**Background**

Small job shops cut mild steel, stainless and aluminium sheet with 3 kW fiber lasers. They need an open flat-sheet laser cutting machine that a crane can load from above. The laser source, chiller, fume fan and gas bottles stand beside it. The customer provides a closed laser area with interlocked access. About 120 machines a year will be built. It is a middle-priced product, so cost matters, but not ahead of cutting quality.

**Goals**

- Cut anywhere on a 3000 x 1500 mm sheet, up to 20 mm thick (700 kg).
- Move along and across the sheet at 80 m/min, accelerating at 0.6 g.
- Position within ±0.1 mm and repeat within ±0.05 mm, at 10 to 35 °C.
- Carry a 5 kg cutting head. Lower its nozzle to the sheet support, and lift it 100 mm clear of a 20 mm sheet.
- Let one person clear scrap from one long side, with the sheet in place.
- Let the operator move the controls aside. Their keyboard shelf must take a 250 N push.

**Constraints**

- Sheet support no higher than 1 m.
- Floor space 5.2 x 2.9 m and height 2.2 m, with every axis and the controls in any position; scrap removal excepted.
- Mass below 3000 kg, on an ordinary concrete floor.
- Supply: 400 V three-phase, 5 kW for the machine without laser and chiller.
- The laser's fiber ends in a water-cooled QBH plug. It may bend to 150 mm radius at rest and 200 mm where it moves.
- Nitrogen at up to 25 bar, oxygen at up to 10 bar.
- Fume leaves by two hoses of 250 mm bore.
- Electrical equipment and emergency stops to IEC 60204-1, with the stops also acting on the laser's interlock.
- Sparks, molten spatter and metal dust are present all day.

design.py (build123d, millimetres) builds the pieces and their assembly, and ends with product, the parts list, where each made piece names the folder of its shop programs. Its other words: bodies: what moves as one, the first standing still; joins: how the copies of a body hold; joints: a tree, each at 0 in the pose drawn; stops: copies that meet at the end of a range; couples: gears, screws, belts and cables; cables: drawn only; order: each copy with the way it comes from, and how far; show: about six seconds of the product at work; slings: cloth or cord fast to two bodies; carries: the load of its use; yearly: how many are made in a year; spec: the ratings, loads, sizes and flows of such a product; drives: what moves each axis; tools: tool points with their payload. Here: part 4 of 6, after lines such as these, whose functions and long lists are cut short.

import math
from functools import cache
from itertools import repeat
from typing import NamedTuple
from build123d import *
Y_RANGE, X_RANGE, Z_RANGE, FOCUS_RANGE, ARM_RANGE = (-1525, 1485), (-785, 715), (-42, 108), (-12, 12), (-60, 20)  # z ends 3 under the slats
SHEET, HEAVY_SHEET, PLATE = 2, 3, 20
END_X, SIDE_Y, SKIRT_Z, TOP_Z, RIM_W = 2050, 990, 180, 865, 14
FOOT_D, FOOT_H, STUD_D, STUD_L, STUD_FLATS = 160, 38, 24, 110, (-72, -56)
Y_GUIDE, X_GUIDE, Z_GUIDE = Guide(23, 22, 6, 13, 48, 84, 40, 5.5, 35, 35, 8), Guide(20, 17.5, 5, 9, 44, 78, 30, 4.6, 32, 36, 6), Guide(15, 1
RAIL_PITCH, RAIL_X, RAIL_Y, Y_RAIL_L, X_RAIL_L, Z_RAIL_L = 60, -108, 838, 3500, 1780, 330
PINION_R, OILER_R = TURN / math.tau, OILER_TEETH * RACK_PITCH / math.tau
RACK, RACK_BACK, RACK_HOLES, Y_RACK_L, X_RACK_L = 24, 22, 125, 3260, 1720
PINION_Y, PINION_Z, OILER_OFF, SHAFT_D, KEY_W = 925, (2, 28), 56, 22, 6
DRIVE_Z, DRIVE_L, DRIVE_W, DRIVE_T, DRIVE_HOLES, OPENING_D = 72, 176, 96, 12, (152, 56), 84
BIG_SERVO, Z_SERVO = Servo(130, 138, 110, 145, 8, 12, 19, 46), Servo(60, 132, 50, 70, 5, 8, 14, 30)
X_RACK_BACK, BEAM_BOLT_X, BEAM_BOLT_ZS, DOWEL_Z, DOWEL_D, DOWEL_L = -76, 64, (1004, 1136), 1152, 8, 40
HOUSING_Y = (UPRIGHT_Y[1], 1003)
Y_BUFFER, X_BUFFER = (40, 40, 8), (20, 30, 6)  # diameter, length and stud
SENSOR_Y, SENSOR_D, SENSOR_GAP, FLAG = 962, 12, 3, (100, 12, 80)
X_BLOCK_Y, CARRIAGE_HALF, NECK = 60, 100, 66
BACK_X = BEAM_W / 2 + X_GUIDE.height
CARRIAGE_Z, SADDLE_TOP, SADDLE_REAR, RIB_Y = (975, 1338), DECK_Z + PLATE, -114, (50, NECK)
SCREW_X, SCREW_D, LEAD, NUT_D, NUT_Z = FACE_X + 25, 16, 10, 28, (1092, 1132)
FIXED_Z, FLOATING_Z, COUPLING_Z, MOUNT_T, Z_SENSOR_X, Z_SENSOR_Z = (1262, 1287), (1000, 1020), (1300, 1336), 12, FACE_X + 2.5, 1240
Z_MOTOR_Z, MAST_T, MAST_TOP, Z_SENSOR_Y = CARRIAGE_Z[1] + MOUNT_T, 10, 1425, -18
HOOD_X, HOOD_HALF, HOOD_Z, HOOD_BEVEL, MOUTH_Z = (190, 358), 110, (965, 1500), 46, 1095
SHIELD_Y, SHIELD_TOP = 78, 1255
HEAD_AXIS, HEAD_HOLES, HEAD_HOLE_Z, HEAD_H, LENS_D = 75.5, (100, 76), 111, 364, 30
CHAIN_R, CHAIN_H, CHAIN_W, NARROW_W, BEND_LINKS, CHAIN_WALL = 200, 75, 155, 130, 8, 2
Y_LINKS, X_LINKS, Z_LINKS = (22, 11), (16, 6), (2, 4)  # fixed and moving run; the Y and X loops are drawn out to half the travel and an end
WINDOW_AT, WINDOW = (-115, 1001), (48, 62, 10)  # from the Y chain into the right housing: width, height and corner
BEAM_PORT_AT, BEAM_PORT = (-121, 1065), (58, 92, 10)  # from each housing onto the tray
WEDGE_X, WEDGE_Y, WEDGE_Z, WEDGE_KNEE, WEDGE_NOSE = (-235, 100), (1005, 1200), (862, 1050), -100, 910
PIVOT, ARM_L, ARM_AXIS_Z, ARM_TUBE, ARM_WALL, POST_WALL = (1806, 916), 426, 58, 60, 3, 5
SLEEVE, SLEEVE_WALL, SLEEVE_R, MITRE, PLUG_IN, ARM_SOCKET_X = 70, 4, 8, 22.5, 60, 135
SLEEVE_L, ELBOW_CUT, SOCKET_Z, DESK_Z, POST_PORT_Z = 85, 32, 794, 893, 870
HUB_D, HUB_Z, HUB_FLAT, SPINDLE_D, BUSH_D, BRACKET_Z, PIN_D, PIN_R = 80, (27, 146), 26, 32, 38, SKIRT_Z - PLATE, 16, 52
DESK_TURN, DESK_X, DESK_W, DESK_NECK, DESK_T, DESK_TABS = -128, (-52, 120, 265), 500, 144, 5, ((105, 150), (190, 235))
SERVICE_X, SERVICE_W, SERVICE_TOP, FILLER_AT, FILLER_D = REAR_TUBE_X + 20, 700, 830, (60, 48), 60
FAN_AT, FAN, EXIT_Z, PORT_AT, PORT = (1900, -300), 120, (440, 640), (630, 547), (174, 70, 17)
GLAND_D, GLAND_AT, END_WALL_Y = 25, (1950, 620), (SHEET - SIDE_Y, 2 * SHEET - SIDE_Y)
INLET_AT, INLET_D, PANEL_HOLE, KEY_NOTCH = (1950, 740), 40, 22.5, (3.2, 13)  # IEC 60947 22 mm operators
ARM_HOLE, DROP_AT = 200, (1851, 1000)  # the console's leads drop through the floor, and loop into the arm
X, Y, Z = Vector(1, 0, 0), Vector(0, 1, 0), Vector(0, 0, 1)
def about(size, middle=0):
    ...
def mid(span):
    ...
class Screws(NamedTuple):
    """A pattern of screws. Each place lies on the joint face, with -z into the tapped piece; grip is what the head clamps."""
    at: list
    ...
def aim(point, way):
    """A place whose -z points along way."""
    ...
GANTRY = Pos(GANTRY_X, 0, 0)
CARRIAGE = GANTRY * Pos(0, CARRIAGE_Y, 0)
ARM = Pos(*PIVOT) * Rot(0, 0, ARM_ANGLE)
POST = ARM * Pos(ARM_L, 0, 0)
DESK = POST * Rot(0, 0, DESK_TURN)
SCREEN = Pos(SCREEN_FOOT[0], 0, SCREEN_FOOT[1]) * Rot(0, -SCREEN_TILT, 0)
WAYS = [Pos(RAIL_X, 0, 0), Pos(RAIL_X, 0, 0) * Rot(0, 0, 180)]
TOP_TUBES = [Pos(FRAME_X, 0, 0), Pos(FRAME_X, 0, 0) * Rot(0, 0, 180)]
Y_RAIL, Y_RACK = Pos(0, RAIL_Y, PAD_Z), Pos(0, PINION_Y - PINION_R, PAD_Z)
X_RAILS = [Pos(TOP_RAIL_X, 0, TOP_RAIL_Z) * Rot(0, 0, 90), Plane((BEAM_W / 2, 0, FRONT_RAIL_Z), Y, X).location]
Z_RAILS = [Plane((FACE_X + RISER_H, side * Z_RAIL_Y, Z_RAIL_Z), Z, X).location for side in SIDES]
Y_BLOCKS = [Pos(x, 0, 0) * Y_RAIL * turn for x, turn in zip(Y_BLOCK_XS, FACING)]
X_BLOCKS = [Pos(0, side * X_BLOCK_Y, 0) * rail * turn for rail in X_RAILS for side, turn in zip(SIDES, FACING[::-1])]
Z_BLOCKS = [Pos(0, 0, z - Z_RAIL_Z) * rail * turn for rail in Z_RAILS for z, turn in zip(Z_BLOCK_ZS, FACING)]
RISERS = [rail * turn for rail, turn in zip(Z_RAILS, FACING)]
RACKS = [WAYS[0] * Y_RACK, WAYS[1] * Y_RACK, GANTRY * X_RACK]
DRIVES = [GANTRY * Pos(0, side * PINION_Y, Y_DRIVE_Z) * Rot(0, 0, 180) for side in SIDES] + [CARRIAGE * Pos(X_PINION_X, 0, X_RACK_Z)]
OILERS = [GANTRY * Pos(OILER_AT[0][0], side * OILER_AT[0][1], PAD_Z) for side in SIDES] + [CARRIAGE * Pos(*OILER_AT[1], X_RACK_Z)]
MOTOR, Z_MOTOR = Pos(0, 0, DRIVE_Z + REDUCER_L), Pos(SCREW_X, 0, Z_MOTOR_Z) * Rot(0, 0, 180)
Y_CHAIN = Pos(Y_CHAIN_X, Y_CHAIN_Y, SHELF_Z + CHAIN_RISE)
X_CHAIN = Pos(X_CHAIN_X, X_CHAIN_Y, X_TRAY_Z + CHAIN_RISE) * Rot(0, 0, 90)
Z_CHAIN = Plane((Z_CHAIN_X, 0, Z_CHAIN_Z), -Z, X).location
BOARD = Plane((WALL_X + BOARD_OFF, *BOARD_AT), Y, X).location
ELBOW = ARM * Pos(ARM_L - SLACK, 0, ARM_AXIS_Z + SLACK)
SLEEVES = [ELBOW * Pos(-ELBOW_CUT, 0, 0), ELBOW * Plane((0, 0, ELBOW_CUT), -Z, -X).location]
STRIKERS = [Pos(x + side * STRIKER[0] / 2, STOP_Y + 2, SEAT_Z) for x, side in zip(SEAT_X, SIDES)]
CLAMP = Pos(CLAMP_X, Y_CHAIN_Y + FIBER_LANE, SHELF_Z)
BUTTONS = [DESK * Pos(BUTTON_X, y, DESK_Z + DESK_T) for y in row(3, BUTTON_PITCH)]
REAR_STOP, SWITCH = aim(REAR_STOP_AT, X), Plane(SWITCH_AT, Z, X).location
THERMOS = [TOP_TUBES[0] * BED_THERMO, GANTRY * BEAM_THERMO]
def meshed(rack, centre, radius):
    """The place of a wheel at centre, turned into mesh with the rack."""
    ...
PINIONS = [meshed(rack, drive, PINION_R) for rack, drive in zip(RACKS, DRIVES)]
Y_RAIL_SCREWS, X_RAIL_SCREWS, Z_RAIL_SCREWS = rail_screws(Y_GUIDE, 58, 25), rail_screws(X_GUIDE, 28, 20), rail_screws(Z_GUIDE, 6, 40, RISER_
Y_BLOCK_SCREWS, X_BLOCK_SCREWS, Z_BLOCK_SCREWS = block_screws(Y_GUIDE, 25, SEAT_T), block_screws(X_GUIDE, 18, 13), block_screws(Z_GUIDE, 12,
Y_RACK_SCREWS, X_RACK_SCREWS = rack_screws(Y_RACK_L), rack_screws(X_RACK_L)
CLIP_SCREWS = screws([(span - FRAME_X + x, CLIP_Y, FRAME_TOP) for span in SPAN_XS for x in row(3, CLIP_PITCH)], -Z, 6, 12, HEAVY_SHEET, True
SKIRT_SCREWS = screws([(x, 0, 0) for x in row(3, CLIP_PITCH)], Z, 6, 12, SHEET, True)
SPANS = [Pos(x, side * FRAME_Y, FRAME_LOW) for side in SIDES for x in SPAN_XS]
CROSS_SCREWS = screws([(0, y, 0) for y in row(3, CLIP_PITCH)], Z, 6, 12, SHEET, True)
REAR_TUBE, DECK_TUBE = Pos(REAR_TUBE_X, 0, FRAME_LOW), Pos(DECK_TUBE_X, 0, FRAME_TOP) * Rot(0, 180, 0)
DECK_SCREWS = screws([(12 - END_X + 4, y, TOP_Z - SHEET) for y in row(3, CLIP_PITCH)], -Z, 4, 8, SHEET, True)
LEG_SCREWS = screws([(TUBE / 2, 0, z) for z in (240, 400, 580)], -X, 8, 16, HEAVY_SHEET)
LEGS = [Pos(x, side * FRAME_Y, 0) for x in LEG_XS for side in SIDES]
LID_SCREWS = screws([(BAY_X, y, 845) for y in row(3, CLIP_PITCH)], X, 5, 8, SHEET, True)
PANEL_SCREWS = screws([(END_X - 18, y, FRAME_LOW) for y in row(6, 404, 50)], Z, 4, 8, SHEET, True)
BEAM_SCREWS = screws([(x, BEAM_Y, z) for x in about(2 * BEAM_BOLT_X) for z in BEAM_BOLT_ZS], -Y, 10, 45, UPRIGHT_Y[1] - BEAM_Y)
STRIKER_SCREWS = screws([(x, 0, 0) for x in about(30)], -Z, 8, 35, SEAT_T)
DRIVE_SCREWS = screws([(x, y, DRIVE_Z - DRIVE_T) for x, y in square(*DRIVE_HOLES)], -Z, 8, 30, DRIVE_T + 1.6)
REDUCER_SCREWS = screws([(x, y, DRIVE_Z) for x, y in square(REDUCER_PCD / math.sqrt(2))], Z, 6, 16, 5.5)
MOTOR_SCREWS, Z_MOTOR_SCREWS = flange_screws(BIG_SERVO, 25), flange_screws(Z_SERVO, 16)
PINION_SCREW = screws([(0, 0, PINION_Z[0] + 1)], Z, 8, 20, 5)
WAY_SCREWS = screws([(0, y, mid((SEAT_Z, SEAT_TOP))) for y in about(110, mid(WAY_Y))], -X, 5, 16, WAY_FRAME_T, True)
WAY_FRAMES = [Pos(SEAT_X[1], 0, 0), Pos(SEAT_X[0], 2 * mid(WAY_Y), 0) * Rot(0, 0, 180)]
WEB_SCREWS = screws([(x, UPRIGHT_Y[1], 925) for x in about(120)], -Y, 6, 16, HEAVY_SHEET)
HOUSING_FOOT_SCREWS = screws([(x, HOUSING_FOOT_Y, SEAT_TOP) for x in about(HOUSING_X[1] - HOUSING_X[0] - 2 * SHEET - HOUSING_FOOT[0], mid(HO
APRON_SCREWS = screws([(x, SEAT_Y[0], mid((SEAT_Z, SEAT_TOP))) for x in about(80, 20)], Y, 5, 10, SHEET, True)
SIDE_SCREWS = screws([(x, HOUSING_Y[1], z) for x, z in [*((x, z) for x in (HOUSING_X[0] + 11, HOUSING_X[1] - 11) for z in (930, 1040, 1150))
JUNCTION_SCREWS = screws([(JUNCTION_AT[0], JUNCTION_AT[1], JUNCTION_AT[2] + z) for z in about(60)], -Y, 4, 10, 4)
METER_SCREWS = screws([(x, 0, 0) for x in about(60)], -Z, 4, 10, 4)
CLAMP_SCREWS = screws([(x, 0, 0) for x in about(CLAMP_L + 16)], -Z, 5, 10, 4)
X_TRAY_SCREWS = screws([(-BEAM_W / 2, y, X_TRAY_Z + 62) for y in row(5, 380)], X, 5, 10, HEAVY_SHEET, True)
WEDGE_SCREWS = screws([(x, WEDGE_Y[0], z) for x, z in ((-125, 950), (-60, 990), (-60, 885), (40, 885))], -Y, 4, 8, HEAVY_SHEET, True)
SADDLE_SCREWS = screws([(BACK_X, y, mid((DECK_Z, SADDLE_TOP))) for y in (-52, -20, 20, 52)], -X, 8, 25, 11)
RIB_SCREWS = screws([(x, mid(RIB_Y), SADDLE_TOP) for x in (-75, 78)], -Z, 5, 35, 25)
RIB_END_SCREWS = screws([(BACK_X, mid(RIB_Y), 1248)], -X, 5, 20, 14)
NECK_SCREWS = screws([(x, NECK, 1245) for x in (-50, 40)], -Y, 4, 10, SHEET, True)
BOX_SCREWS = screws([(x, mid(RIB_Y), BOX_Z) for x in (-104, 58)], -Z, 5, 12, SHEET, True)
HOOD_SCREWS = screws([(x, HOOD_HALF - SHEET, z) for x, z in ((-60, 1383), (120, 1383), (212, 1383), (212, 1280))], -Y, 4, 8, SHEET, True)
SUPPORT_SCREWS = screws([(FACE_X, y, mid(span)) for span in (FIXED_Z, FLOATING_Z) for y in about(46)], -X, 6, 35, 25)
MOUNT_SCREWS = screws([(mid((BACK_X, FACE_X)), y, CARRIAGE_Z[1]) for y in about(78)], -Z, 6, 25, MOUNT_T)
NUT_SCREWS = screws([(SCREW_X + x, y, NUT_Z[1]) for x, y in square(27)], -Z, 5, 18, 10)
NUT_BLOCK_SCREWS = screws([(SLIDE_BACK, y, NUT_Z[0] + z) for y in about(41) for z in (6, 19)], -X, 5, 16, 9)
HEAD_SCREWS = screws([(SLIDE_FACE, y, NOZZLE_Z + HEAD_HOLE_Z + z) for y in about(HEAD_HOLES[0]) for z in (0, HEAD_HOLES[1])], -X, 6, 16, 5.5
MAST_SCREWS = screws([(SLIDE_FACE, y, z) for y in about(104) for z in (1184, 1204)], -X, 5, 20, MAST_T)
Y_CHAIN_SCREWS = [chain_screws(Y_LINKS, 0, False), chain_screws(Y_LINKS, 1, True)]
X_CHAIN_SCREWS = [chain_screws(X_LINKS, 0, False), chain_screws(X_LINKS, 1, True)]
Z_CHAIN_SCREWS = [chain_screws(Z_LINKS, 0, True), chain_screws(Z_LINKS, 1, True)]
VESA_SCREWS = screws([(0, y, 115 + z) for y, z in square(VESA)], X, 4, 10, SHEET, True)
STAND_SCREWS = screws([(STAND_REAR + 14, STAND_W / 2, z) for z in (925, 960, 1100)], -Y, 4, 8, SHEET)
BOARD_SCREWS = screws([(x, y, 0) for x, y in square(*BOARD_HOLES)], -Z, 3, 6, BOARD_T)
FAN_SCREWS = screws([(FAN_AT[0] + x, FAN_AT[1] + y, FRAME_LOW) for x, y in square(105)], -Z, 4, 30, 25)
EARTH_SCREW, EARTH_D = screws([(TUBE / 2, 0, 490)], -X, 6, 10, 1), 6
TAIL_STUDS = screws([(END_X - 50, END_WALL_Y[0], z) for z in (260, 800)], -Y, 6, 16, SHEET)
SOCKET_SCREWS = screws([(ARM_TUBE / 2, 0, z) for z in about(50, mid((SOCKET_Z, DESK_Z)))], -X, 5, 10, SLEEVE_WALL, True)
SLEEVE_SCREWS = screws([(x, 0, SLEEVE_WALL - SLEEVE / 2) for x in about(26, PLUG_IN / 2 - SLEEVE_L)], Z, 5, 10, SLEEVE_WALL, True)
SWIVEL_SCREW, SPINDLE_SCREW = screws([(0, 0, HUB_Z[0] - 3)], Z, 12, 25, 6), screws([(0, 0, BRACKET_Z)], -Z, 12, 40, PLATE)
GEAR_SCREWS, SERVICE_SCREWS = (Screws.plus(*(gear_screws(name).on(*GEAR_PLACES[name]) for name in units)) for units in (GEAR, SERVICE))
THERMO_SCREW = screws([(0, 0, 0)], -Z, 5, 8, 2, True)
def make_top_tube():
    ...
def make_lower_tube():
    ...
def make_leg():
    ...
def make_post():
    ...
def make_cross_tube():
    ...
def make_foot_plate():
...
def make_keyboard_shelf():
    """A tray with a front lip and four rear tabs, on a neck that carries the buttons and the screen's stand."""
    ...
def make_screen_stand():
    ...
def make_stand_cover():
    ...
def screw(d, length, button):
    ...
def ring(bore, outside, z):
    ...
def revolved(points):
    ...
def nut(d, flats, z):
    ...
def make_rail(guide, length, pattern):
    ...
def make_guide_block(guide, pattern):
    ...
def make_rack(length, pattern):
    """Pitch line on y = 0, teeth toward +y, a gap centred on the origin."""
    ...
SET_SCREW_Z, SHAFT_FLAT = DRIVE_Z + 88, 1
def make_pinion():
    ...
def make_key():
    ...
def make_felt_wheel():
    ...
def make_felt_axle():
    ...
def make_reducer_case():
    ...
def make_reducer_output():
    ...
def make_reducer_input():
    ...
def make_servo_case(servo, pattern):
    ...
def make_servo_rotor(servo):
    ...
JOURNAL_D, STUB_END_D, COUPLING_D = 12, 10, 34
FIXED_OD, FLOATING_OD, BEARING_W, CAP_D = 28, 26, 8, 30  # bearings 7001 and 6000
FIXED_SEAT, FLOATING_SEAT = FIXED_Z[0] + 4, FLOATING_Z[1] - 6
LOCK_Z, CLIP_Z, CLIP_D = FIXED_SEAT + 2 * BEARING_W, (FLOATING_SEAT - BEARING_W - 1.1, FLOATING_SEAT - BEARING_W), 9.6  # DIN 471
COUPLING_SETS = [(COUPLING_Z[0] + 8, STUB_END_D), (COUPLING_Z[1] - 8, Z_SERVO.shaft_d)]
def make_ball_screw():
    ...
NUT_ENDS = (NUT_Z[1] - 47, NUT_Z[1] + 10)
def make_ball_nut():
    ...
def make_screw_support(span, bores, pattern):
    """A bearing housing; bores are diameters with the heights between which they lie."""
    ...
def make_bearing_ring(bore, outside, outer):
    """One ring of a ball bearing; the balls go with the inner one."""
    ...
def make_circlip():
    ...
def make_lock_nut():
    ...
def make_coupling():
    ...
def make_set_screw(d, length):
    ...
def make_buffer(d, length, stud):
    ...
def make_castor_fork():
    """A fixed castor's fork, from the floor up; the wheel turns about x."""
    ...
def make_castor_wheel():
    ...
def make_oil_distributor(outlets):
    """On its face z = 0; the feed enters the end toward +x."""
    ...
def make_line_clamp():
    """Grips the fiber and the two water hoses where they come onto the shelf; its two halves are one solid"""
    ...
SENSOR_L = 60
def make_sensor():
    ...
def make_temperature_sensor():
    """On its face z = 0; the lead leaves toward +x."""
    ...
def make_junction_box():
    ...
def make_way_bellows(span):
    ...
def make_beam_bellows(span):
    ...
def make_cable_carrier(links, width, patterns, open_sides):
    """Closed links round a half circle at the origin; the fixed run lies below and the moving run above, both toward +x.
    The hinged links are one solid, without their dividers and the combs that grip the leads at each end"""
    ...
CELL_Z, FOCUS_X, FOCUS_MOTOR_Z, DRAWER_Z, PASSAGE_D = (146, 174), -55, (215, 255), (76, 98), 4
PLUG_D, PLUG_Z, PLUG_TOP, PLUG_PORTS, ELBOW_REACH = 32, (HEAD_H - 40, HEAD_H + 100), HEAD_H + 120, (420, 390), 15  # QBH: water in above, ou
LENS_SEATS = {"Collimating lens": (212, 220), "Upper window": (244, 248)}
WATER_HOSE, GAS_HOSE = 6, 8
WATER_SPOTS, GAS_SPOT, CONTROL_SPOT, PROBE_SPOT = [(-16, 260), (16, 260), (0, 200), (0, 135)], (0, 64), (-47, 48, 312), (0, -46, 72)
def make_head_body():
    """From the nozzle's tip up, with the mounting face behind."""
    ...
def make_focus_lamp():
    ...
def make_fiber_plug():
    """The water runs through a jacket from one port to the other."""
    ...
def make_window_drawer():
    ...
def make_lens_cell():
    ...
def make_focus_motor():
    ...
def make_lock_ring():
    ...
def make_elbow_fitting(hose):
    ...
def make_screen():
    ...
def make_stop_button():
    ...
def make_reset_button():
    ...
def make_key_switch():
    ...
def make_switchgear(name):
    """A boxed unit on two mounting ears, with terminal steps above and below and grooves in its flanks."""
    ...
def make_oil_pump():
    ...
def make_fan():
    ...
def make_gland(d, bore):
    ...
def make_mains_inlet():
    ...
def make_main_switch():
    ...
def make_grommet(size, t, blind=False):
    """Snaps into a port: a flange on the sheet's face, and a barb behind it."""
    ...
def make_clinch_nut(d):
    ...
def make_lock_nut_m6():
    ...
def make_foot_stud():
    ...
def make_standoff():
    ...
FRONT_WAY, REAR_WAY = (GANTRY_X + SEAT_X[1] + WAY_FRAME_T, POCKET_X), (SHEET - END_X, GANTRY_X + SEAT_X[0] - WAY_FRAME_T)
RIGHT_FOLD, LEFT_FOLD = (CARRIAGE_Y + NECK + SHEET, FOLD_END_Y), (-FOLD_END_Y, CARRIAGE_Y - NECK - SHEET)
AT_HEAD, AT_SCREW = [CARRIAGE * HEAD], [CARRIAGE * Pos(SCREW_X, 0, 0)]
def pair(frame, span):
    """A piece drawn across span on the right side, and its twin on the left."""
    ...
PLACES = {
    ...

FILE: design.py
    "Window grommet": [GANTRY * Plane((WINDOW_AT[0], WEDGE_Y[0], WINDOW_AT[1]), X, Y).location],
    "Left side plate": pair(GANTRY, (HOUSING_Y[1], WEDGE_Y[0]))[1:],
    "X chain tray": [GANTRY],
    "Y chain bracket": [GANTRY],
    "Bracket lid": [GANTRY],
    "Chain spacer": [GANTRY],
    "Y drive plate": DRIVES[:2],
    "X drive plate": DRIVES[2:],
    "Reducer case": DRIVES,
    "Reducer output": PINIONS,
    "Reducer input": DRIVES,
    "Servo case": [drive * MOTOR for drive in DRIVES],
    "Servo rotor": [drive * MOTOR for drive in DRIVES],
    "Input set screw": [drive * aim((SHAFT_FLAT - BIG_SERVO.shaft_d / 2 - 12, 0, SET_SCREW_Z), X) for drive in DRIVES],
    "Pinion": PINIONS,
    "Key": PINIONS,
    "End washer": PINIONS,
    "Drive washer": [place * Pos(0, 0, DRIVE_T) for place in DRIVE_SCREWS.on(*DRIVES).at],
    "Felt axle": OILERS,
    "Felt wheel": [meshed(rack, oiler, OILER_R) for rack, oiler in zip(RACKS, OILERS)],
    "X block": [CARRIAGE * slider for slider in X_BLOCKS],
    "Saddle": [CARRIAGE],
    "Carriage plate": [CARRIAGE],
    "Motor mount": [CARRIAGE],
    "Carriage rib": pair(CARRIAGE, RIB_Y),
    "Rail riser": [CARRIAGE * riser for riser in RISERS],
    "Z rail": [CARRIAGE * rail for rail in Z_RAILS],
    "Fixed support": [CARRIAGE],
    "Support cap": AT_SCREW,
    "Fixed outer ring": [AT_SCREW[0] * Pos(0, 0, FIXED_SEAT + k * BEARING_W) for k in (0, 1)],
    "Floating outer ring": [AT_SCREW[0] * Pos(0, 0, FLOATING_SEAT - BEARING_W)],
    "Fixed inner ring": [AT_SCREW[0] * Pos(0, 0, FIXED_SEAT + k * BEARING_W) for k in (0, 1)],
    "Floating inner ring": [AT_SCREW[0] * Pos(0, 0, FLOATING_SEAT - BEARING_W)],
    "Floating support": [CARRIAGE],
    "Circlip": AT_SCREW,
    "Lower bumper": AT_SCREW,
    "Upper bumper": AT_SCREW,
    "Z servo case": [CARRIAGE * Z_MOTOR],
    "Z sensor": [CARRIAGE * aim((Z_SENSOR_X, Z_SENSOR_Y, Z_SENSOR_Z), X)],
    "Z sensor nut": [CARRIAGE * aim((BACK_X, Z_SENSOR_Y, Z_SENSOR_Z), X)],
    "Carriage end frame": pair(CARRIAGE, (NECK, NECK + SHEET)),
    "Motor box": [CARRIAGE],
    "Chain ledge": [CARRIAGE],
    "Hood": [CARRIAGE],
    "Hood roof": [CARRIAGE],
    "Spark shield": [CARRIAGE, CARRIAGE * Pos(0, 0, HOOD_Z[0] + SHIELD_TOP) * Rot(180, 0, 0)],
    "Arm cover": [CARRIAGE],
    "Chain anchor": [CARRIAGE],
    "Face plate": [CARRIAGE],
    "Z servo rotor": [CARRIAGE * Z_MOTOR],
    "Ball screw": AT_SCREW,
    "Bearing nut": AT_SCREW,
    "Coupling": AT_SCREW,
    "Coupling set screw": [AT_SCREW[0] * aim((d / 2 - SHAFT_FLAT + 10, 0, z), -X) for z, d in COUPLING_SETS],
    "Z block": [CARRIAGE * slider for slider in Z_BLOCKS],
    "Ball nut": AT_SCREW,
    "Nut block": [CARRIAGE],
    "Slide plate": [CARRIAGE],
    "Chain mast": [CARRIAGE],
    "Head body": AT_HEAD,
    "Window drawer": AT_HEAD,
    "Focus lamp": AT_HEAD,
    "Lower window": AT_HEAD,
    "Upper window": AT_HEAD,
    "Collimating lens": AT_HEAD,
    "Fiber socket": AT_HEAD,
    "Fiber plug": AT_HEAD,
    "Plug fitting": [AT_HEAD[0] * Pos(0, PLUG_D / 2, z) * Rot(0, turn, 0) for z, turn in zip(PLUG_PORTS, (0, 180))],
    "Sensor cone": AT_HEAD,
    "Lock ring": AT_HEAD,
    "Ceramic ring": AT_HEAD,
    "Nozzle": AT_HEAD,
    "Elbow fitting": [AT_HEAD[0] * Pos(x, 34, z) for x, z in WATER_SPOTS],
    "Gas fitting": [AT_HEAD[0] * Pos(GAS_SPOT[0], 34, GAS_SPOT[1])],
    "Focus motor": AT_HEAD,
    "Lens cell": AT_HEAD,
    "Focus lens": AT_HEAD,
    "Stop pin": [Pos(*PIVOT) * Pos(x, y, SKIRT_Z - STOP_PIN_L) for x, y in STOP_PINS],
    "Wave washer": [Pos(*PIVOT)],
    "Swivel retainer": [Pos(*PIVOT)],
    "Swivel hub": [ARM],
    "Swivel bush": [ARM * Pos(0, 0, HUB_Z[0]), ARM * Pos(0, 0, HUB_Z[1]) * Rot(180, 0, 0)],
    "Lug pin": [ARM * aim((HUB_D / 2 - LUG_SEAT, 0, LUG_Z), -X)],
    "Arm tube": [ARM],
    "Arm socket": [ARM],
    "Elbow sleeve": SLEEVES,
    "Elbow corner": [ELBOW * Pos(-ELBOW_CUT / 2, 0, ELBOW_CUT / 2) * Rot(0, -45, 0)],
    "Console post": [POST],
    "Post head": [POST],
    "Arm grommet": [ARM * Pos(ARM_HOLE, 0, ARM_AXIS_Z + ARM_TUBE / 2)],
    "Post grommet": [POST * aim((0, -SLEEVE / 2, POST_PORT_Z), Y)],
    "Keyboard shelf": [DESK],
    "Screen stand": [DESK],
    "Stand cover": [DESK],
    "Screen": [DESK * SCREEN],
    "Stop button": [BUTTONS[1], REAR_STOP],
    "Reset button": BUTTONS[:1],
    "Key switch": BUTTONS[2:],
    "Button nut": [*(button * Pos(0, 0, -DESK_T) for button in BUTTONS), REAR_STOP * Pos(0, 0, -SHEET)],
}
FASTENERS = {
    "Y rail screw": Y_RAIL_SCREWS.on(*(way * Y_RAIL for way in WAYS)),
    "Y rack screw": Y_RACK_SCREWS.on(*RACKS[:2]),
    "Clip screw": CLIP_SCREWS.on(*TOP_TUBES),
    "Skirt screw": SKIRT_SCREWS.on(*SPANS),
    "Rear panel screw": CROSS_SCREWS.on(REAR_TUBE, DECK_TUBE),
    "Deck screw": DECK_SCREWS,
    "Bay screw": LEG_SCREWS.on(*LEGS[4:]),
    "Lid screw": LID_SCREWS,
    "Panel screw": PANEL_SCREWS,
    "Switchgear screw": GEAR_SCREWS,
    "Service screw": SERVICE_SCREWS,
    "Clamp screw": CLAMP_SCREWS.on(CLAMP),
    "Board screw": BOARD_SCREWS.on(BOARD),
    "Temperature sensor screw": THERMO_SCREW.on(*THERMOS),
    "Fan screw": FAN_SCREWS,
    "Earth screw": EARTH_SCREW.on(LEGS[5]),
    "Y block screw": Y_BLOCK_SCREWS.on(*Y_BLOCKS).both().on(GANTRY),
    "Beam screw": BEAM_SCREWS.both().on(GANTRY),
    "Striker screw": STRIKER_SCREWS.on(*STRIKERS).both().on(GANTRY),
    "X rail screw": X_RAIL_SCREWS.on(*X_RAILS).on(GANTRY),
    "X rack screw": X_RACK_SCREWS.on(RACKS[2]),
    "Apron screw": APRON_SCREWS.both().on(GANTRY),
    "Way frame screw": WAY_SCREWS.on(*WAY_FRAMES).both().on(GANTRY),
    "Web screw": WEB_SCREWS.both().on(GANTRY),
    "Housing foot screw": HOUSING_FOOT_SCREWS.both().on(GANTRY),
    "Junction screw": JUNCTION_SCREWS.both().on(GANTRY),
    "Distributor screw": METER_SCREWS.on(*PLACES["Seat distributor"], *PLACES["Head distributor"]),
    "Side plate screw": SIDE_SCREWS.both().on(GANTRY),
    "Tray screw": X_TRAY_SCREWS.on(GANTRY),
    "Bracket screw": WEDGE_SCREWS.on(GANTRY),
    "Y chain screw": Screws.plus(*Y_CHAIN_SCREWS).on(Y_CHAIN),
    "X chain screw": Screws.plus(*X_CHAIN_SCREWS).on(GANTRY * X_CHAIN),
    "Z chain screw": Screws.plus(*Z_CHAIN_SCREWS).on(CARRIAGE * Z_CHAIN),
    "Pinion screw": PINION_SCREW.on(*PINIONS),
    "Reducer screw": REDUCER_SCREWS.on(*DRIVES),
    "Motor screw": MOTOR_SCREWS.on(MOTOR).on(*DRIVES),
    "Drive screw": DRIVE_SCREWS.on(*DRIVES),
    "X block screw": X_BLOCK_SCREWS.on(*X_BLOCKS).on(CARRIAGE),
    "Saddle screw": SADDLE_SCREWS.on(CARRIAGE),
    "Rib screw": RIB_SCREWS.both().on(CARRIAGE),
    "Rib end screw": RIB_END_SCREWS.both().on(CARRIAGE),
    "Z rail screw": Z_RAIL_SCREWS.on(*Z_RAILS).on(CARRIAGE),
    "Support screw": SUPPORT_SCREWS.on(CARRIAGE),
    "Mount screw": MOUNT_SCREWS.on(CARRIAGE),
    "Z motor screw": Z_MOTOR_SCREWS.on(CARRIAGE * Z_MOTOR),
    "Neck screw": NECK_SCREWS.both().on(CARRIAGE),
    "Box screw": BOX_SCREWS.both().on(CARRIAGE),
    "Hood screw": HOOD_SCREWS.both().on(CARRIAGE),
    "Nut screw": NUT_SCREWS.on(CARRIAGE),
    "Z block screw": Z_BLOCK_SCREWS.on(*Z_BLOCKS).on(CARRIAGE),
    "Nut block screw": NUT_BLOCK_SCREWS.on(CARRIAGE),
    "Mast screw": MAST_SCREWS.on(CARRIAGE),
    "Head screw": HEAD_SCREWS.on(CARRIAGE),
    "Swivel screw": SWIVEL_SCREW.on(Pos(*PIVOT)),
    "Spindle screw": SPINDLE_SCREW.on(Pos(*PIVOT)),
    "Socket screw": SOCKET_SCREWS.on(POST),
    "Sleeve screw": SLEEVE_SCREWS.on(SLEEVES[1]),
    "Screen screw": VESA_SCREWS.on(DESK * SCREEN),
    "Stand screw": STAND_SCREWS.both().on(DESK),
}
PLACES |= {name: pattern.heads() for name, pattern in FASTENERS.items()}


def copies(name, piece):
    return [place * piece for place in PLACES[name]]


def fasteners(name):
    pattern = FASTENERS[name]
    return copies(name, screw(pattern.d, pattern.length, pattern.button))


if __name__ == "__main__":
    assembly = Compound(children=[
        *copies("Folding bellows front way", make_way_bellows(FRONT_WAY)),  # Folding bellows front way
        *copies("Folding bellows rear way", make_way_bellows(REAR_WAY)),  # Folding bellows rear way
        *copies("Folding bellows right beam", make_beam_bellows(RIGHT_FOLD)),  # Folding bellows right beam
        *copies("Folding bellows left beam", make_beam_bellows(LEFT_FOLD)),  # Folding bellows left beam
        *copies("Cable carrier Y", make_cable_carrier(Y_LINKS, CHAIN_W, Y_CHAIN_SCREWS, (-1, 1))),  # Cable carrier Y
        *copies("Cable carrier X", make_cable_carrier(X_LINKS, NARROW_W, X_CHAIN_SCREWS, (-1, 1))),  # Cable carrier X
        *copies("Cable carrier Z", make_cable_carrier(Z_LINKS, CHAIN_W, Z_CHAIN_SCREWS, (1, 1))),  # Cable carrier Z
        *copies("Leg", make_leg()),  # Leg

        *copies("Foot plate", make_foot_plate()),  # Foot plate
        *copies("Lower tube", make_lower_tube()),  # Lower tube
        *copies("Post", make_post()),  # Post
        *copies("Top tube", make_top_tube()),  # Top tube
        *copies("Cross tube", make_cross_tube()),  # Cross tube
        *copies("Bulkhead", make_bulkhead()),  # Bulkhead
        *copies("Front bulkhead", make_front_bulkhead()),  # Front bulkhead
        *copies("Fume duct", make_fume_duct()),  # Fume duct
        *copies("Plenum", make_plenum()),  # Plenum
        *copies("Exhaust stub", make_exhaust_stub()),  # Exhaust stub
        *copies("Hopper side", make_hopper_side()),  # Hopper side
        *copies("End chute", make_end_chute()),  # End chute
        *copies("Cart guide", make_cart_guide()),  # Cart guide
        *copies("Service plate", make_service_plate()),  # Service plate
        *copies("Slat carrier", make_slat_carrier()),  # Slat carrier
        *copies("Rail pad", make_rail_pad()),  # Rail pad
        *copies("Mirrored rail pad", make_mirrored_rail_pad()),  # Mirrored rail pad
        *copies("Limit flag", make_limit_flag()),  # Limit flag
        *copies("Console bracket", make_console_bracket()),  # Console bracket
        *copies("Swivel spindle", make_swivel_spindle()),  # Swivel spindle
        *copies("Foot pad", make_foot_pad()),  # Foot pad
        *copies("Foot stud", make_foot_stud()),  # Foot stud
        *copies("Foot nut", nut(STUD_D, 36, (0, 12))),  # Foot nut
        *copies("Scrap tray", make_scrap_tray()),  # Scrap tray
        *copies("Cart handle", make_cart_handle()),  # Cart handle
        *copies("Castor fork", make_castor_fork()),  # Castor fork
        *copies("Castor wheel", make_castor_wheel()),  # Castor wheel
        *copies("Slat", make_slat()),  # Slat
        *copies("Y rail", make_rail(Y_GUIDE, Y_RAIL_L, Y_RAIL_SCREWS)),  # Y rail
        *fasteners("Y rail screw"),  # Y rail screw
        *copies("Y rack", make_rack(Y_RACK_L, Y_RACK_SCREWS)),  # Y rack
        *fasteners("Y rack screw"),  # Y rack screw
        *copies("Stop block", make_stop_block()),  # Stop block
        *copies("Y buffer", make_buffer(*Y_BUFFER)),  # Y buffer
        *copies("Right rear panel", make_right_rear_panel()),  # Right rear panel
        *copies("Right front panel", make_right_front_panel()),  # Right front panel
        *copies("Left rear panel", make_left_rear_panel()),  # Left rear panel
        *copies("Left front panel", make_left_front_panel()),  # Left front panel
        *copies("Port grommet", make_grommet(PORT, SHEET)),  # Port grommet
        *copies("Panel clip", make_panel_clip()),  # Panel clip
        *copies("Rear shelf", make_rear_shelf()),  # Rear shelf
        *copies("Front shelf", make_front_shelf()),  # Front shelf
        *copies("Line clamp", make_line_clamp()),  # Line clamp
        *fasteners("Clamp screw"),  # Clamp screw
        *copies("Rear panel", make_rear_panel()),  # Rear panel
        *copies("Rear deck", make_rear_deck()),  # Rear deck
        *copies("Filler plug", make_grommet([FILLER_D], SHEET, blind=True)),  # Filler plug
        *fasteners("Clip screw"),  # Clip screw
        *fasteners("Skirt screw"),  # Skirt screw
        *fasteners("Rear panel screw"),  # Rear panel screw
        *fasteners("Deck screw"),  # Deck screw
        *copies("Bay wall", make_bay_wall()),  # Bay wall
        *copies("Bay floor", make_bay_floor()),  # Bay floor
        *copies("Front panel", make_front_panel()),  # Front panel
        *copies("Corner panel", make_corner_panel()),  # Corner panel
        *copies("End wall", make_end_wall()),  # End wall
        *copies("Way pocket", make_way_pocket()),  # Way pocket
        *copies("Panel stud", ring(0, TAIL_STUDS.d, (0, TAIL_STUDS.length))),  # Panel stud
        *copies("Panel nut", make_lock_nut_m6()),  # Panel nut
        *copies("Bay stay", make_bay_stay()),  # Bay stay
        *copies("Fascia", make_fascia()),  # Fascia
        *copies("Lid", make_lid()),  # Lid
        *copies("Lid rim", make_lid_rim()),  # Lid rim
        *fasteners("Bay screw"),  # Bay screw
        *fasteners("Lid screw"),  # Lid screw
        *fasteners("Panel screw"),  # Panel screw
        *copies("Main breaker", make_switchgear("Main breaker")),  # Main breaker
        *copies("Line filter", make_switchgear("Line filter")),  # Line filter
        *copies("Contactor", make_switchgear("Contactor")),  # Contactor
        *copies("Servo drive", make_switchgear("Servo drive")),  # Servo drive
        *copies("Z servo drive", make_switchgear("Z servo drive")),  # Z servo drive
        *copies("Power supply", make_switchgear("Power supply")),  # Power supply
        *copies("Safety relay", make_switchgear("Safety relay")),  # Safety relay
        *copies("Controller", make_switchgear("Controller")),  # Controller
        *copies("Gas valve set", make_switchgear("Gas valve set")),  # Gas valve set
        *copies("Oil pump", make_oil_pump()),  # Oil pump
        *fasteners("Switchgear screw"),  # Switchgear screw
        *fasteners("Service screw"),  # Service screw
        *copies("Terminal board", make_terminal_board()),  # Terminal board
        *copies("Standoff", make_standoff()),  # Standoff
        *fasteners("Board screw"),  # Board screw
        *copies("Temperature sensor", make_temperature_sensor()),  # Temperature sensor
        *fasteners("Temperature sensor screw"),  # Temperature sensor screw
        *copies("Fan", make_fan()),  # Fan
        *fasteners("Fan screw"),  # Fan screw
        *copies("Gland", make_gland(GLAND_D, 16)),  # Gland
        *copies("Gland nut", nut(GLAND_D, 32, (0, 6))),  # Gland nut
        *copies("Mains inlet", make_mains_inlet()),  # Mains inlet
        *copies("Inlet nut", nut(INLET_D, 50, (0, 7))),  # Inlet nut
        *copies("Main switch", make_main_switch()),  # Main switch
        *copies("Switch nut", nut(22, 28, (0, 6))),  # Switch nut
        *copies("Earth stud", ring(0, EARTH_D, (0, 12))),  # Earth stud
        *copies("Earth lug", ring(6.4, 14, (0, 1))),  # Earth lug
        *copies("Earth nut", make_lock_nut_m6()),  # Earth nut
        *fasteners("Earth screw"),  # Earth screw
        *copies("Clinch nut M4", make_clinch_nut(4)),  # Clinch nut M4
        *copies("Clinch nut M5", make_clinch_nut(5)),  # Clinch nut M5
        *copies("Y block", make_guide_block(Y_GUIDE, Y_BLOCK_SCREWS)),  # Y block
        *copies("Seat base", make_seat_base()),  # Seat base
        *copies("Seat upright", make_seat_upright()),  # Seat upright
        *copies("X stop", make_x_stop()),  # X stop
        *copies("Striker", make_striker()),  # Striker
        *fasteners("Striker screw"),  # Striker screw
        *fasteners("Y block screw"),  # Y block screw
        *copies("Beam", make_beam()),  # Beam
        *fasteners("Beam screw"),  # Beam screw
        *copies("Beam dowel", ring(0, DOWEL_D, (0, DOWEL_L))),  # Beam dowel
        *copies("X rail", make_rail(X_GUIDE, X_RAIL_L, X_RAIL_SCREWS)),  # X rail
        *fasteners("X rail screw"),  # X rail screw
        *copies("X rack", make_rack(X_RACK_L, X_RACK_SCREWS)),  # X rack
        *fasteners("X rack screw"),  # X rack screw
        *copies("X buffer", make_buffer(*X_BUFFER)),  # X buffer
        *copies("Y sensor", make_sensor()),  # Y sensor
        *copies("Y sensor nut", nut(SENSOR_D, 17, (0, 4))),  # Y sensor nut
        *copies("X sensor", make_sensor()),  # X sensor
        *copies("X sensor nut", nut(SENSOR_D, 17, (0, 4))),  # X sensor nut
        *copies("Seat apron", make_seat_apron()),  # Seat apron
        *fasteners("Apron screw"),  # Apron screw
        *copies("Way end frame", make_way_end_frame()),  # Way end frame
        *fasteners("Way frame screw"),  # Way frame screw
        *copies("Beam grommet", make_grommet(BEAM_PORT, HEAVY_SHEET)),  # Beam grommet
        *copies("End housing", make_end_housing()),  # End housing
        *copies("Housing frame", make_housing_frame()),  # Housing frame
        *copies("Housing web", make_housing_web()),  # Housing web
        *copies("Housing end frame", make_housing_end_frame()),  # Housing end frame
        *copies("Housing foot", make_housing_foot()),  # Housing foot
        *fasteners("Web screw"),  # Web screw
        *fasteners("Housing foot screw"),  # Housing foot screw
        *copies("Junction box", make_junction_box()),  # Junction box
        *fasteners("Junction screw"),  # Junction screw
        *copies("Seat distributor", make_oil_distributor(3)),  # Seat distributor
        *copies("Head distributor", make_oil_distributor(5)),  # Head distributor
        *fasteners("Distributor screw"),  # Distributor screw
        *copies("Right side plate", make_right_side_plate()),  # Right side plate
        *copies("Window grommet", make_grommet(WINDOW, SHEET)),  # Window grommet
        *copies("Left side plate", make_left_side_plate()),  # Left side plate
        *fasteners("Side plate screw"),  # Side plate screw
        *copies("X chain tray", make_x_chain_tray()),  # X chain tray
        *fasteners("Tray screw"),  # Tray screw
        *copies("Y chain bracket", make_y_chain_bracket()),  # Y chain bracket
        *copies("Bracket lid", make_bracket_lid()),  # Bracket lid
        *copies("Chain spacer", make_chain_spacer()),  # Chain spacer
        *fasteners("Bracket screw"),  # Bracket screw
        *fasteners("Y chain screw"),  # Y chain screw
        *fasteners("X chain screw"),  # X chain screw
        *fasteners("Z chain screw"),  # Z chain screw
        *copies("Y drive plate", make_y_drive_plate()),  # Y drive plate
        *copies("X drive plate", make_x_drive_plate()),  # X drive plate
        *copies("Reducer case", make_reducer_case()),  # Reducer case
        *copies("Reducer output", make_reducer_output()),  # Reducer output
        *copies("Reducer input", make_reducer_input()),  # Reducer input
        *copies("Servo case", make_servo_case(BIG_SERVO, MOTOR_SCREWS)),  # Servo case
        *copies("Servo rotor", make_servo_rotor(BIG_SERVO)),  # Servo rotor
        *copies("Input set screw", make_set_screw(6, 12)),  # Input set screw
        *copies("Pinion", make_pinion()),  # Pinion
        *copies("Key", make_key()),  # Key
        *copies("End washer", ring(8.4, 32, (PINION_Z[0] - 4, PINION_Z[0]))),  # End washer
        *fasteners("Pinion screw"),  # Pinion screw
        *fasteners("Reducer screw"),  # Reducer screw
        *fasteners("Motor screw"),  # Motor screw
        *copies("Drive washer", ring(8.4, 16, (0, 1.6))),  # Drive washer
        *fasteners("Drive screw"),  # Drive screw
        *copies("Felt axle", make_felt_axle()),  # Felt axle
        *copies("Felt wheel", make_felt_wheel()),  # Felt wheel
        *copies("X block", make_guide_block(X_GUIDE, X_BLOCK_SCREWS)),  # X block
        *copies("Saddle", make_saddle()),  # Saddle
        *copies("Carriage plate", make_carriage_plate()),  # Carriage plate
        *copies("Motor mount", make_motor_mount()),  # Motor mount
        *copies("Carriage rib", make_carriage_rib()),  # Carriage rib
        *copies("Rail riser", make_rail_riser()),  # Rail riser
        *fasteners("X block screw"),  # X block screw
        *fasteners("Saddle screw"),  # Saddle screw
        *fasteners("Rib screw"),  # Rib screw
        *fasteners("Rib end screw"),  # Rib end screw
        *copies("Z rail", make_rail(Z_GUIDE, Z_RAIL_L, Z_RAIL_SCREWS)),  # Z rail
        *fasteners("Z rail screw"),  # Z rail screw
        *copies("Fixed support", make_screw_support(FIXED_Z, [(FIXED_OD, FIXED_SEAT, LOCK_Z), (CAP_D, LOCK_Z, FIXED_Z[1])], SUPPORT_SCREWS.part(0, 2))),  # Fixed support
        *copies("Support cap", ring(23, CAP_D, (LOCK_Z, FIXED_Z[1]))),  # Support cap
        *copies("Fixed outer ring", make_bearing_ring(JOURNAL_D, FIXED_OD, True)),  # Fixed outer ring
        *copies("Floating outer ring", make_bearing_ring(STUB_END_D, FLOATING_OD, True)),  # Floating outer ring
        *copies("Fixed inner ring", make_bearing_ring(JOURNAL_D, FIXED_OD, False)),  # Fixed inner ring
        *copies("Floating inner ring", make_bearing_ring(STUB_END_D, FLOATING_OD, False)),  # Floating inner ring
        *copies("Floating support", make_screw_support(FLOATING_Z, [(FLOATING_OD + 0.02, FLOATING_Z[0], FLOATING_SEAT + 0.5)], SUPPORT_SCREWS.part(2, 4))),  # Floating support
        *copies("Circlip", make_circlip()),  # Circlip
        *copies("Lower bumper", ring(SCREW_D + 1, NUT_D, (FLOATING_Z[1], NUT_ENDS[0] + Z_RANGE[0]))),  # Lower bumper
        *copies("Upper bumper", ring(SCREW_D + 1, NUT_D, (NUT_ENDS[1] + Z_RANGE[1], FIXED_Z[0]))),  # Upper bumper
        *fasteners("Support screw"),  # Support screw
        *fasteners("Mount screw"),  # Mount screw
        *copies("Z servo case", make_servo_case(Z_SERVO, Z_MOTOR_SCREWS)),  # Z servo case
        *fasteners("Z motor screw"),  # Z motor screw
        *copies("Z sensor", make_sensor()),  # Z sensor
        *copies("Z sensor nut", nut(SENSOR_D, 17, (0, 4))),  # Z sensor nut
        *copies("Carriage end frame", make_carriage_end_frame()),  # Carriage end frame
        *fasteners("Neck screw"),  # Neck screw
        *copies("Motor box", make_motor_box()),  # Motor box
        *copies("Chain ledge", make_chain_ledge()),  # Chain ledge
        *copies("Hood", make_hood()),  # Hood
        *copies("Hood roof", make_hood_roof()),  # Hood roof
        *copies("Spark shield", make_spark_shield()),  # Spark shield
        *copies("Arm cover", make_arm_cover()),  # Arm cover
        *copies("Chain anchor", make_chain_anchor()),  # Chain anchor
        *copies("Face plate", make_face_plate()),  # Face plate
        *fasteners("Box screw"),  # Box screw
        *fasteners("Hood screw"),  # Hood screw
        *copies("Z servo rotor", make_servo_rotor(Z_SERVO)),  # Z servo rotor
        *copies("Ball screw", make_ball_screw()),  # Ball screw
        *copies("Bearing nut", make_lock_nut()),  # Bearing nut
        *copies("Coupling", make_coupling()),  # Coupling
        *copies("Coupling set screw", make_set_screw(5, 10)),  # Coupling set screw
        *copies("Z block", make_guide_block(Z_GUIDE, Z_BLOCK_SCREWS)),  # Z block
        *copies("Ball nut", make_ball_nut()),  # Ball nut
        *copies("Nut block", make_nut_block()),  # Nut block
        *copies("Slide plate", make_slide_plate()),  # Slide plate
        *copies("Chain mast", make_chain_mast()),  # Chain mast
        *fasteners("Nut screw"),  # Nut screw
        *fasteners("Z block screw"),  # Z block screw
        *fasteners("Nut block screw"),  # Nut block screw
        *fasteners("Mast screw"),  # Mast screw
        *fasteners("Head screw"),  # Head screw
        *copies("Head body", make_head_body()),  # Head body
        *copies("Window drawer", make_window_drawer()),  # Window drawer
        *copies("Focus lamp", make_focus_lamp()),  # Focus lamp
        *copies("Lower window", ring(0, LENS_D, (mid(DRAWER_Z), mid(DRAWER_Z) + 5))),  # Lower window
        *copies("Upper window", ring(0, LENS_D, LENS_SEATS["Upper window"])),  # Upper window
        *copies("Collimating lens", ring(0, LENS_D, LENS_SEATS["Collimating lens"])),  # Collimating lens
        *copies("Fiber socket", revolved([(10, 337), (17.5, 337), (17.5, 350), (14, HEAD_H), (10, HEAD_H)])),  # Fiber socket
        *copies("Fiber plug", make_fiber_plug()),  # Fiber plug
        *copies("Plug fitting", make_elbow_fitting(WATER_HOSE)),  # Plug fitting
        *copies("Sensor cone", revolved([(8, 28), (20, 28), (26, 46), (13.5, 46)])),  # Sensor cone
        *copies("Lock ring", make_lock_ring()),  # Lock ring
        *copies("Ceramic ring", revolved([(4, 10), (13, 10), (13, 28), (8, 28)])),  # Ceramic ring
        *copies("Nozzle", revolved([(0.75, 0), (2, 0), (14, 8), (14, 10), (4, 10)])),  # Nozzle
        *copies("Elbow fitting", make_elbow_fitting(WATER_HOSE)),  # Elbow fitting
        *copies("Gas fitting", make_elbow_fitting(GAS_HOSE)),  # Gas fitting
        *copies("Focus motor", make_focus_motor()),  # Focus motor
        *copies("Lens cell", make_lens_cell()),  # Lens cell
        *copies("Focus lens", ring(0, LENS_D, about(8, mid(CELL_Z)))),  # Focus lens
        *copies("Stop pin", make_stop_pin()),  # Stop pin
        *copies("Wave washer", ring(SPINDLE_D + 0.5, 44, (HUB_Z[1] + 3, COLLAR_Z))),  # Wave washer
        *copies("Swivel retainer", make_swivel_retainer()),  # Swivel retainer
        *fasteners("Swivel screw"),  # Swivel screw
        *fasteners("Spindle screw"),  # Spindle screw
        *copies("Swivel hub", make_swivel_hub()),  # Swivel hub
        *copies("Swivel bush", revolved([(SPINDLE_D / 2, -3), (23, -3), (23, 0), ((BUSH_D + BUSH_OVER) / 2, 0), ((BUSH_D + BUSH_OVER) / 2, 26), (BUSH_D / 2 - 0.5, 27), (SPINDLE_D / 2, 27)])),  # Swivel bush
        *copies("Lug pin", make_lug_pin()),  # Lug pin
        *copies("Arm tube", make_arm_tube()),  # Arm tube
        *copies("Arm socket", make_arm_socket()),  # Arm socket
        *copies("Elbow sleeve", make_elbow_sleeve()),  # Elbow sleeve
        *copies("Elbow corner", make_elbow_corner()),  # Elbow corner
        *copies("Console post", make_console_post()),  # Console post
        *copies("Post head", make_post_head()),  # Post head
        *copies("Arm grommet", make_grommet([GROMMET_D], ARM_WALL)),  # Arm grommet
        *copies("Post grommet", make_grommet([GROMMET_D], SLEEVE_WALL)),  # Post grommet
        *fasteners("Socket screw"),  # Socket screw
        *fasteners("Sleeve screw"),  # Sleeve screw
        *copies("Keyboard shelf", make_keyboard_shelf()),  # Keyboard shelf
        *copies("Screen stand", make_screen_stand()),  # Screen stand
        *copies("Stand cover", make_stand_cover()),  # Stand cover
        *copies("Screen", make_screen()),  # Screen
        *fasteners("Screen screw"),  # Screen screw
        *fasteners("Stand screw"),  # Stand screw
        *copies("Stop button", make_stop_button()),  # Stop button
        *copies("Reset button", make_reset_button()),  # Reset button
        *copies("Key switch", make_key_switch()),  # Key switch
        *copies("Button nut", nut(22, 28, (-6, 0))),  # Button nut
    ])


# ---------------------------------------------------------------- the product

def every(*names):
    return [f"{name}-{k + 1}" for name in names for k in range(len(PLACES[name]))]


def some(name, *numbers):
    return [f"{name}-{k}" for k in numbers]


def share(name, k, parts):
    """The k-th of so many equal shares of a piece's copies."""
    count = len(PLACES[name]) // parts
    return every(name)[k * count:(k + 1) * count]


def made(name, material, finish, **more):
    return {"folder": name.lower().replace(" ", "_"), "material": material, "finish": finish, **more}


def bought(name, material, finish, **more):
    return {"bought": name, "finish": finish, **({"material": material} if material else {}), **more}


def male(d, pitch, start, end):
    return [{"male": True, "d": d, "pitch": pitch, "from": (0, 0, start), "to": (0, 0, end)}]


def female(d, pitch, start, end):
    return [{"male": False, "d": d, "pitch": pitch, "from": start, "to": end}]


S235, S355, DC01, AL6061, STAINLESS, STEEL = "mild steel S235", "structural steel S355", "steel DC01", "aluminium 6061-T6", "stainless steel 304", "steel"
WHITE, GREEN, BLACK, SILVER, ZINC, BLACK_PLASTIC = "#ececee paint", "#1b5c51 paint", "#1e1e20 paint", "#c4c6c8 paint", "zinc steel", "#242426 plastic"
SHEATH, WATER, OIL, EARTH = "black rubber", "#28406c rubber", "#b8b4a0 rubber", "#9ab020 rubber"
RACK_SET = "helical rack set, module 2, hardened and ground, with 30 tooth pinion"
REDUCER = "planetary reducer size 90, 7:1, 3 arcmin, 100 N m"
SERVO = "AC servo motor 850 W 400 V, 130 flange, 5.4 N m, 3000 rpm at most, with 24 bit absolute encoder"
Z_SERVO_NAME = "AC servo motor 400 W 400 V, 60 flange, 1.27 N m, with 24 V brake and 24 bit absolute encoder"
BALL_SCREW = "ball screw 16 x 10 with flanged nut"
LASER_HEAD = "autofocus cutting head 3 kW, QBH, with linear focus motor 24 V 10 W"
OILER = "felt oiling gear, module 2, 17 teeth, on its axle"
SENSOR = "inductive sensor M12 x 1, flush, 4 mm on all metals, 24 V PNP, break contact"
CASTOR, QBH = "weld-on fixed castor 50 x 18 with iron wheel, 66 high, 80 kg", "water-cooled QBH plug of the laser source's delivery fiber"

PIECES = {
    "Folding bellows front way": bought("flame-resistant way bellows 180 x 80, 60 folds 32 deep, front", "fabric", "#1c1c1e fabric"),
    "Folding bellows rear way": bought("flame-resistant way bellows 180 x 80, 60 folds 32 deep, rear", "fabric", "#1c1c1e fabric"),
    "Folding bellows right beam": bought("flame-resistant beam bellows 292 x 286, 42 folds 25 deep, right", "fabric", "#1c1c1e fabric"),
    "Folding bellows left beam": bought("flame-resistant beam bellows 292 x 286, 42 folds 25 deep, left", "fabric", "#1c1c1e fabric"),
    "Cable carrier Y": bought("closed energy chain 75 x 155 R200, 41 links", "PA6-GF30", BLACK_PLASTIC, flexible=True),
    "Cable carrier X": bought("closed energy chain 75 x 130 R200, 30 links", "PA6-GF30", BLACK_PLASTIC, flexible=True),
    "Cable carrier Z": bought("closed energy chain 75 x 155 R200, 14 links", "PA6-GF30", BLACK_PLASTIC, flexible=True),
    "Leg": made("Leg", S235, BLACK),
    "Foot plate": made("Foot plate", S235, BLACK, threads=female(STUD_D, 3, (0, 0, 0), (0, 0, PLATE))),
    "Lower tube": made("Lower tube", S235, BLACK),
    "Post": made("Post", S235, BLACK),
    "Top tube": made("Top tube", S235, BLACK),
    "Cross tube": made("Cross tube", S235, BLACK),
    "Bulkhead": made("Bulkhead", S235, BLACK),
    "Front bulkhead": made("Front bulkhead", S235, BLACK),
    "Fume duct": made("Fume duct", DC01, BLACK),
    "Plenum": made("Plenum", DC01, BLACK),
    "Exhaust stub": made("Exhaust stub", DC01, GREEN),
    "Hopper side": made("Hopper side", S235, BLACK),
    "End chute": made("End chute", S235, BLACK),
    "Cart guide": made("Cart guide", S235, BLACK),
    "Service plate": made("Service plate", DC01, BLACK),
    "Slat carrier": made("Slat carrier", S235, BLACK),
    "Rail pad": made("Rail pad", S235, "steel"),
    "Mirrored rail pad": made("Mirrored rail pad", S235, "steel"),
    "Limit flag": made("Limit flag", S235, BLACK),
    "Console bracket": made("Console bracket", S235, BLACK),
    "Swivel spindle": made("Swivel spindle", "steel C45", "steel"),
    "Foot pad": made("Foot pad", S235, "chrome", threads=female(STUD_D, 3, (0, 0, 0), (0, 0, FOOT_H))),
    "Foot stud": bought("levelling spindle M24 x 110 with spanner flats 19", STEEL, ZINC, threads=male(STUD_D, 3, 0, STUD_FLATS[1]) + male(STUD_D, 3, STUD_FLATS[0], -STUD_L)),
    "Foot nut": bought("ISO4035 M24", None, ZINC),
    "Scrap tray": made("Scrap tray", S235, BLACK),
    "Cart handle": made("Cart handle", S235, BLACK),
    "Castor fork": bought(CASTOR, STEEL, BLACK),
    "Castor wheel": bought(CASTOR, "cast iron", "blackened steel"),
    "Slat": made("Slat", S235, "#7d7a76 steel"),
    "Y rail": bought("HGR25 profile rail, 3500 long", STEEL, "steel"),
    "Y rack": bought(RACK_SET, STEEL, "blackened steel"),
    "Stop block": made("Stop block", S235, BLACK),
    "Y buffer": bought("elastomer crash buffer 40 x 40 with M8 stud, 20 stroke, 100 J", "TPU", "black rubber", threads=male(8, 1.25, 0, -16)),
    "Right rear panel": made("Right rear panel", DC01, WHITE),
    "Right front panel": made("Right front panel", DC01, WHITE),
    "Left rear panel": made("Left rear panel", DC01, WHITE),
    "Left front panel": made("Left front panel", DC01, WHITE),
    "Port grommet": bought("snap-in rubber grommet for a 174 x 70 port", "rubber EPDM", SHEATH),
    "Panel clip": made("Panel clip", DC01, WHITE),
    "Rear shelf": made("Rear shelf", DC01, WHITE),
    "Front shelf": made("Front shelf", DC01, WHITE),
    "Line clamp": bought("split line clamp for one 10 and two 6 mm lines", "PP", BLACK_PLASTIC),
    "Rear panel": made("Rear panel", DC01, WHITE),
    "Rear deck": made("Rear deck", DC01, GREEN),
    "Filler plug": bought("snap-in blind grommet 60", "rubber NBR", "#1b5c51 rubber"),
    "Bay wall": made("Bay wall", DC01, WHITE),
    "Bay floor": made("Bay floor", DC01, WHITE),
    "Front panel": made("Front panel", DC01, WHITE),
    "Corner panel": made("Corner panel", DC01, WHITE),
    "End wall": made("End wall", DC01, WHITE),
    "Way pocket": made("Way pocket", DC01, WHITE),
    "Panel stud": bought("STUD M6x16", None, ZINC),
    "Panel nut": bought("ISO7040 M6", None, ZINC),
    "Bay stay": made("Bay stay", S235, WHITE),
    "Fascia": made("Fascia", DC01, GREEN),
    "Lid": made("Lid", STAINLESS, "polished stainless steel"),
    "Lid rim": made("Lid rim", STAINLESS, "polished stainless steel"),
    "Main breaker": bought("circuit breaker, 3 pole, 400 V 16 A", "PC-ABS V0", "#d8d8d2 plastic", grams=600),
    "Line filter": bought("three-phase EMC line filter 480 V 20 A", "aluminium", "#b4b8bc plastic", grams=1100),
    "Contactor": bought("contactor, 3 pole with mirror contact, 400 V 18 A, 24 V coil", "PC-ABS V0", "#3a3c40 plastic", grams=450),
    "Servo drive": bought("EtherCAT servo drive 400 V 1 kW, 3.5 A, 8.5 A peak, with braking resistor, quick stop input and safe torque off", "PC-ABS V0", "#2a2c30 plastic", grams=2200),
    "Z servo drive": bought("EtherCAT servo drive 400 V 500 W, 1.9 A, 5.5 A peak, with quick stop input and safe torque off", "PC-ABS V0", "#2a2c30 plastic", grams=1100),
    "Power supply": bought("power supply 400 V to 24 V 10 A 240 W", "aluminium", "#b4b8bc plastic", grams=1000),
    "Safety relay": bought("two-channel emergency stop relay 24 V 3 W with monitored manual reset, three instant and four 0.3 s delayed contacts", "PC-ABS V0", "#e8c020 plastic", grams=200),
    "Controller": bought("laser cutting controller with EtherCAT, capacitive height control and two 4 to 20 mA inputs, 24 V 30 W", "PC-ABS V0", "#50545a plastic", grams=1800),
    "Gas valve set": bought("cutting gas valve set: nitrogen 25 bar, proportional oxygen 10 bar, 24 V 10 W", "aluminium", "#b4b8bc plastic", grams=1200),
    "Oil pump": bought("lubrication pump with 1.5 l tank and four outlets, 24 V 20 W", "PC-ABS V0", "#c8b070 plastic", grams=2400),
    "Terminal board": made("Terminal board", "FR4", "green plastic"),
    "Temperature sensor": bought("bolt-on temperature sensor with eye for M5, within 0.5 K, 24 V, 4 to 20 mA", "brass", "nickel", grams=20),
    "Standoff": bought("hexagon standoff M3 x 10, male and female", "brass", "brass", threads=male(3, 0.5, -10, -15) + female(3, 0.5, (0, 0, 0), (0, 0, -7))),
    "Fan": bought("axial fan 120 x 25 with guard and filter mat, 24 V 4 W", "PBT-GF30", BLACK_PLASTIC, grams=180),
    "Gland": bought("cable gland M25 x 1.5 with multi-hole insert", "PA6", BLACK_PLASTIC, threads=male(GLAND_D, 1.5, 0, 10)),
    "Gland nut": bought("gland lock nut M25 x 1.5", "PA6", BLACK_PLASTIC, threads=female(GLAND_D, 1.5, (0, 0, 0), (0, 0, 6))),
    "Mains inlet": bought("mains inlet socket for a right-angle plug, three phases, neutral and earth, 400 V 16 A", "PA6", BLACK_PLASTIC, threads=male(INLET_D, 1.5, 0, 12)),
    "Inlet nut": bought("lock nut M40 x 1.5", "PA6", BLACK_PLASTIC, threads=female(INLET_D, 1.5, (0, 0, 0), (0, 0, 7))),
    "Main switch": bought("lockable rotary main switch, 3 pole, 400 V 20 A", "PA6", BLACK_PLASTIC, threads=male(22, 1.5, 0, 12)),
    "Switch nut": bought("lock nut M22 x 1.5", "PA6", BLACK_PLASTIC, threads=female(22, 1.5, (0, 0, 0), (0, 0, 6))),
    "Earth stud": bought("STUD M6x12", None, ZINC),
    "Earth lug": bought("toothed ring terminal M6, 4 mm2", "copper", "tin"),
    "Earth nut": bought("ISO7040 M6", None, ZINC),
    "Clinch nut M4": bought("CLINCH M4", None, ZINC),
    "Clinch nut M5": bought("CLINCH M5", None, ZINC),
    "Y block": bought("HGH25CA linear guide block", STEEL, "steel", grams=510, threads=Y_BLOCK_SCREWS.threads(Y_GUIDE.tapped)),
    "Seat base": made("Seat base", S235, GREEN),
    "Seat upright": made("Seat upright", S235, GREEN),
    "X stop": made("X stop", S235, GREEN),
    "Striker": made("Striker", S235, ZINC),
    "Beam dowel": bought("ISO2338 8x40", None, "steel"),
    "Beam": made("Beam", "aluminium 6063-T6", "anodised aluminium"),
    "X rail": bought("HGR20 profile rail, 1780 long", STEEL, "steel"),
    "X rack": bought(RACK_SET, STEEL, "blackened steel"),
    "X buffer": bought("elastomer crash buffer 20 x 30 with M6 stud, 14 stroke, 10 J", "TPU", "black rubber", threads=male(6, 1, 0, -12)),
    "Y sensor": bought(SENSOR, "brass", "nickel", grams=30, threads=male(SENSOR_D, 1, 1, SENSOR_L - 8)),
    "Y sensor nut": bought("sensor lock nut M12 x 1", "brass", "nickel", threads=female(SENSOR_D, 1, (0, 0, 0), (0, 0, 4))),
    "X sensor": bought(SENSOR, "brass", "nickel", grams=30, threads=male(SENSOR_D, 1, 1, SENSOR_L - 8)),
    "X sensor nut": bought("sensor lock nut M12 x 1", "brass", "nickel", threads=female(SENSOR_D, 1, (0, 0, 0), (0, 0, 4))),
    "Seat apron": made("Seat apron", DC01, BLACK),
    "Way end frame": made("Way end frame", S235, BLACK),
    "Beam grommet": bought("snap-in rubber grommet for a 58 x 92 port", "rubber EPDM", SHEATH),
    "End housing": made("End housing", DC01, GREEN),
    "Housing frame": made("Housing frame", S235, GREEN),
